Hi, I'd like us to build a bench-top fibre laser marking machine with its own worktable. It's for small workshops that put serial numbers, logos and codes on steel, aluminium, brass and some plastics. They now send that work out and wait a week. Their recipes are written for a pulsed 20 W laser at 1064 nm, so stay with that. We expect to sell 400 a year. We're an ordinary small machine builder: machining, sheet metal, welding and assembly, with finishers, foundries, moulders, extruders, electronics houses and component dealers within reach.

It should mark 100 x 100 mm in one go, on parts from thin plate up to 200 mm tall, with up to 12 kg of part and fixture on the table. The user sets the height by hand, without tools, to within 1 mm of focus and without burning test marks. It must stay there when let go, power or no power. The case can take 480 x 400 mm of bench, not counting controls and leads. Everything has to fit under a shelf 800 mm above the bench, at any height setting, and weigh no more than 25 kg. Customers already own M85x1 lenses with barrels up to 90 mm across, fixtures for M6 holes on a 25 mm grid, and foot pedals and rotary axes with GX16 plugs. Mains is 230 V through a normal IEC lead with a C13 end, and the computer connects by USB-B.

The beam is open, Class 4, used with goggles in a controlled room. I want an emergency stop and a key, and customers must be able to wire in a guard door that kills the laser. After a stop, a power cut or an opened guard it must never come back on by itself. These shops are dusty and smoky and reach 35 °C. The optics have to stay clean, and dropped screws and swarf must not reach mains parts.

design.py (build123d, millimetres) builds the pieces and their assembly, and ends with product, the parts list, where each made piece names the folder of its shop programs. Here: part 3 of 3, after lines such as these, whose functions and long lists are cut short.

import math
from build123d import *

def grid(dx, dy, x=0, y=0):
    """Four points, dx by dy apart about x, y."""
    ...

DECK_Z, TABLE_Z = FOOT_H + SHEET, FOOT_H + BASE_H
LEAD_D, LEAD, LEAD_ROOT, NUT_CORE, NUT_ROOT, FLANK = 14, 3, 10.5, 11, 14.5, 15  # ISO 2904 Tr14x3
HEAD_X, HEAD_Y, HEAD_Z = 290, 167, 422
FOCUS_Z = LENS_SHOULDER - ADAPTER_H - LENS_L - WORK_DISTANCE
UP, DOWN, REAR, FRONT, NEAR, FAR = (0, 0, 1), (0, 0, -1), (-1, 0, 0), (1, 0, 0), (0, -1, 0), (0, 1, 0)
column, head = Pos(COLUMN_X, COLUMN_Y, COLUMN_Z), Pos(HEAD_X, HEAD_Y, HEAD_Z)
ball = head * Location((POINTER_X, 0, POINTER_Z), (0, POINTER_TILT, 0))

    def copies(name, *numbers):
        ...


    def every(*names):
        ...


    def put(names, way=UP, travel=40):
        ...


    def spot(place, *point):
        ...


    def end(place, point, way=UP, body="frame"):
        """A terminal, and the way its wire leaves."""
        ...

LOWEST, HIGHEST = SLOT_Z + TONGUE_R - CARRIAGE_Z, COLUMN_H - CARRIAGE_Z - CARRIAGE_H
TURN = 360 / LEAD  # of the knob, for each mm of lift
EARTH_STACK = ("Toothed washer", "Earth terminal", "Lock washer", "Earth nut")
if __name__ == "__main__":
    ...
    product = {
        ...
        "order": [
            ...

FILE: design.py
            {"group": "lift", "steps": [
                put("Carriage-1"), put("Lead nut-1", DOWN), put(every("Lead nut screw"), DOWN),
                {**put("Lead screw-1", DOWN, 295), "lead": LEAD, "at": spot(column, 0, 0, 0)},
                put(["Rail-1", "Rail block-1"], FRONT), put(every("Carriage screw"), REAR, 50), put("Thrust washer-1", DOWN), put("Thrust washer-2")]},
            {"group": "top", "steps": [put("Cap-1"), put("Plain bearing-2", DOWN)]},
            {"group": "lid", "steps": [put("Table-1"), put("Earth screw-1"), *[put(f"{name}-3", DOWN) for name in EARTH_STACK]]},
            {"group": "column", "steps": [
                put("Flange-1"), put("Plain bearing-1"), put("Column-1"), put(copies("Column screw", 1, 2, 3, 4), DOWN),
                put("@lift", UP, 480), put(every("Rail screw"), FRONT), put("@top"), put(copies("Column screw", 5, 6, 7, 8)),
                put("Knob-1"), put("Knob screw-1", FAR)]},
            {"group": "scanner", "steps": [
                put("Scanner block-1"), put(["X galvanometer-1", "X mirror-1"], UP, 60), put(["Y galvanometer-1", "Y mirror-1"], FRONT, 60),
                put("Clamp screw-1", FRONT), put("Clamp screw-2")]},
            {"group": "pointer", "steps": [put("Pointer ball-1"), put("Focus pointer-1", end(ball, (0, 0, 0))[2])]},
            {"group": "drivers", "steps": [put("Front plate-1"), put(copies("Servo driver", 1, 2), REAR), put(every("Driver screw"), REAR)]},
            put("Bottom plate-1"), put(copies("Clinch nut", 1, 2, 3, 4)), put([*copies("Standoff", 1, 2, 3, 4), "Earth stud-1"], DOWN),
            put(copies("Foot", 1, 2, 3, 4), DOWN), put(every("Foot screw"), DOWN),
            put(["Laser source-1", "Laser supply-1", "Scanner supply-1", "Controller supply-1", "Mains filter-1", "Laser relay-1", "Stepper driver-1", "Interface board-1"]),
            put(every("Source screw", "Large supply screw", "Small supply screw", "Filter screw", "Unit screw"), DOWN), put(copies("Board screw", 1, 2, 3, 4)),
            *[put(f"{name}-1") for name in EARTH_STACK], *[put(name) for name in copies("Earth terminal", 4, 5, 6)],
            put(copies("Lock washer", 4, 5, 6)), put(copies("Earth nut", 4, 5, 6) + copies("Unit nut", 1, 2, 3, 4)),
            put("@case", UP, 130), put(every("Bottom screw"), DOWN), put("@lid"), put(every("Table screw")),
            put("@column"), put(every("Flange screw")), put("Bracket-1", NEAR), put(every("Bracket screw"), NEAR),
            put("Housing-1"), put(every("Shelf screw"), DOWN), put("@scanner", FRONT, 130), put(every("Block screw"), DOWN),
            {"put": ["@pointer"], "path": [[9, 0, 24], [40, 0, 0]]}, {"put": ["Pointer holder-1"], "path": [[0, 0, 12], [40, 0, 0]]}, put(every("Holder screw"), DOWN),
            put(copies("Isolator clamp", 1, 2), REAR, 270), put(every("Floor screw"), DOWN), put("Isolator-1", REAR, 290), put(every("Isolator screw"), UP, 100),
            put("@drivers", FRONT), put(copies("End screw", 5, 6, 7, 8), FRONT), put("Rear plate-1", REAR), put(copies("End screw", 1, 2, 3, 4), REAR),
            put(copies("Gland seal", 2, 4), REAR), put(copies("Conduit end", 1, 2), UP, 20), put(copies("Gland seal", 1, 3), UP, 20),
            put(copies("Gland", 1, 2), REAR), put(every("Gland screw"), REAR),
            put("Cover gasket-1"), put("Cover-1"), put(every("Cover screw")),
            put("Lens adapter-1", DOWN), put(every("Adapter screw"), DOWN), put(["Lens barrel-1", "Lens glass-1"], DOWN, 60),
        ],
        "show": [
            {"move": {"mains": 18, "key": -90, "scanner on": 4}, "seconds": 0.5},
            {"move": {"laser start": 4, "fan": 200}, "seconds": 0.2}, {"move": {"laser start": 0, "fan": 400}, "seconds": 0.2},
            {"move": {"knob": 70 * TURN, "fan": 1440}, "seconds": 1.5},
            {"move": {"knob": (TABLE_Z - HEAD_Z - FOCUS_Z) * TURN, "fan": 3600}, "seconds": 2},
            {"light": True, "seconds": 0.4},
            *[{"move": {"scan x": x, "scan y": y, "fan": 4000 + 400 * k}, "seconds": 0.4, "steady": True} for k, (x, y) in enumerate(grid(20, 20))],
        ],
        "carries": [{"on": ["Table-1"], "newtons": 150}],
        "spec": {"volts": 230, "watts": 200, "grams": 21000, "mates": [["Lens adapter-1", "M85x1"], ["Table-1", "M6"]],
                 "work": [{"drive": "knob", "by": "hand", "out": "lift", "travel": HIGHEST - LOWEST, "newtons": 50}]},
    }
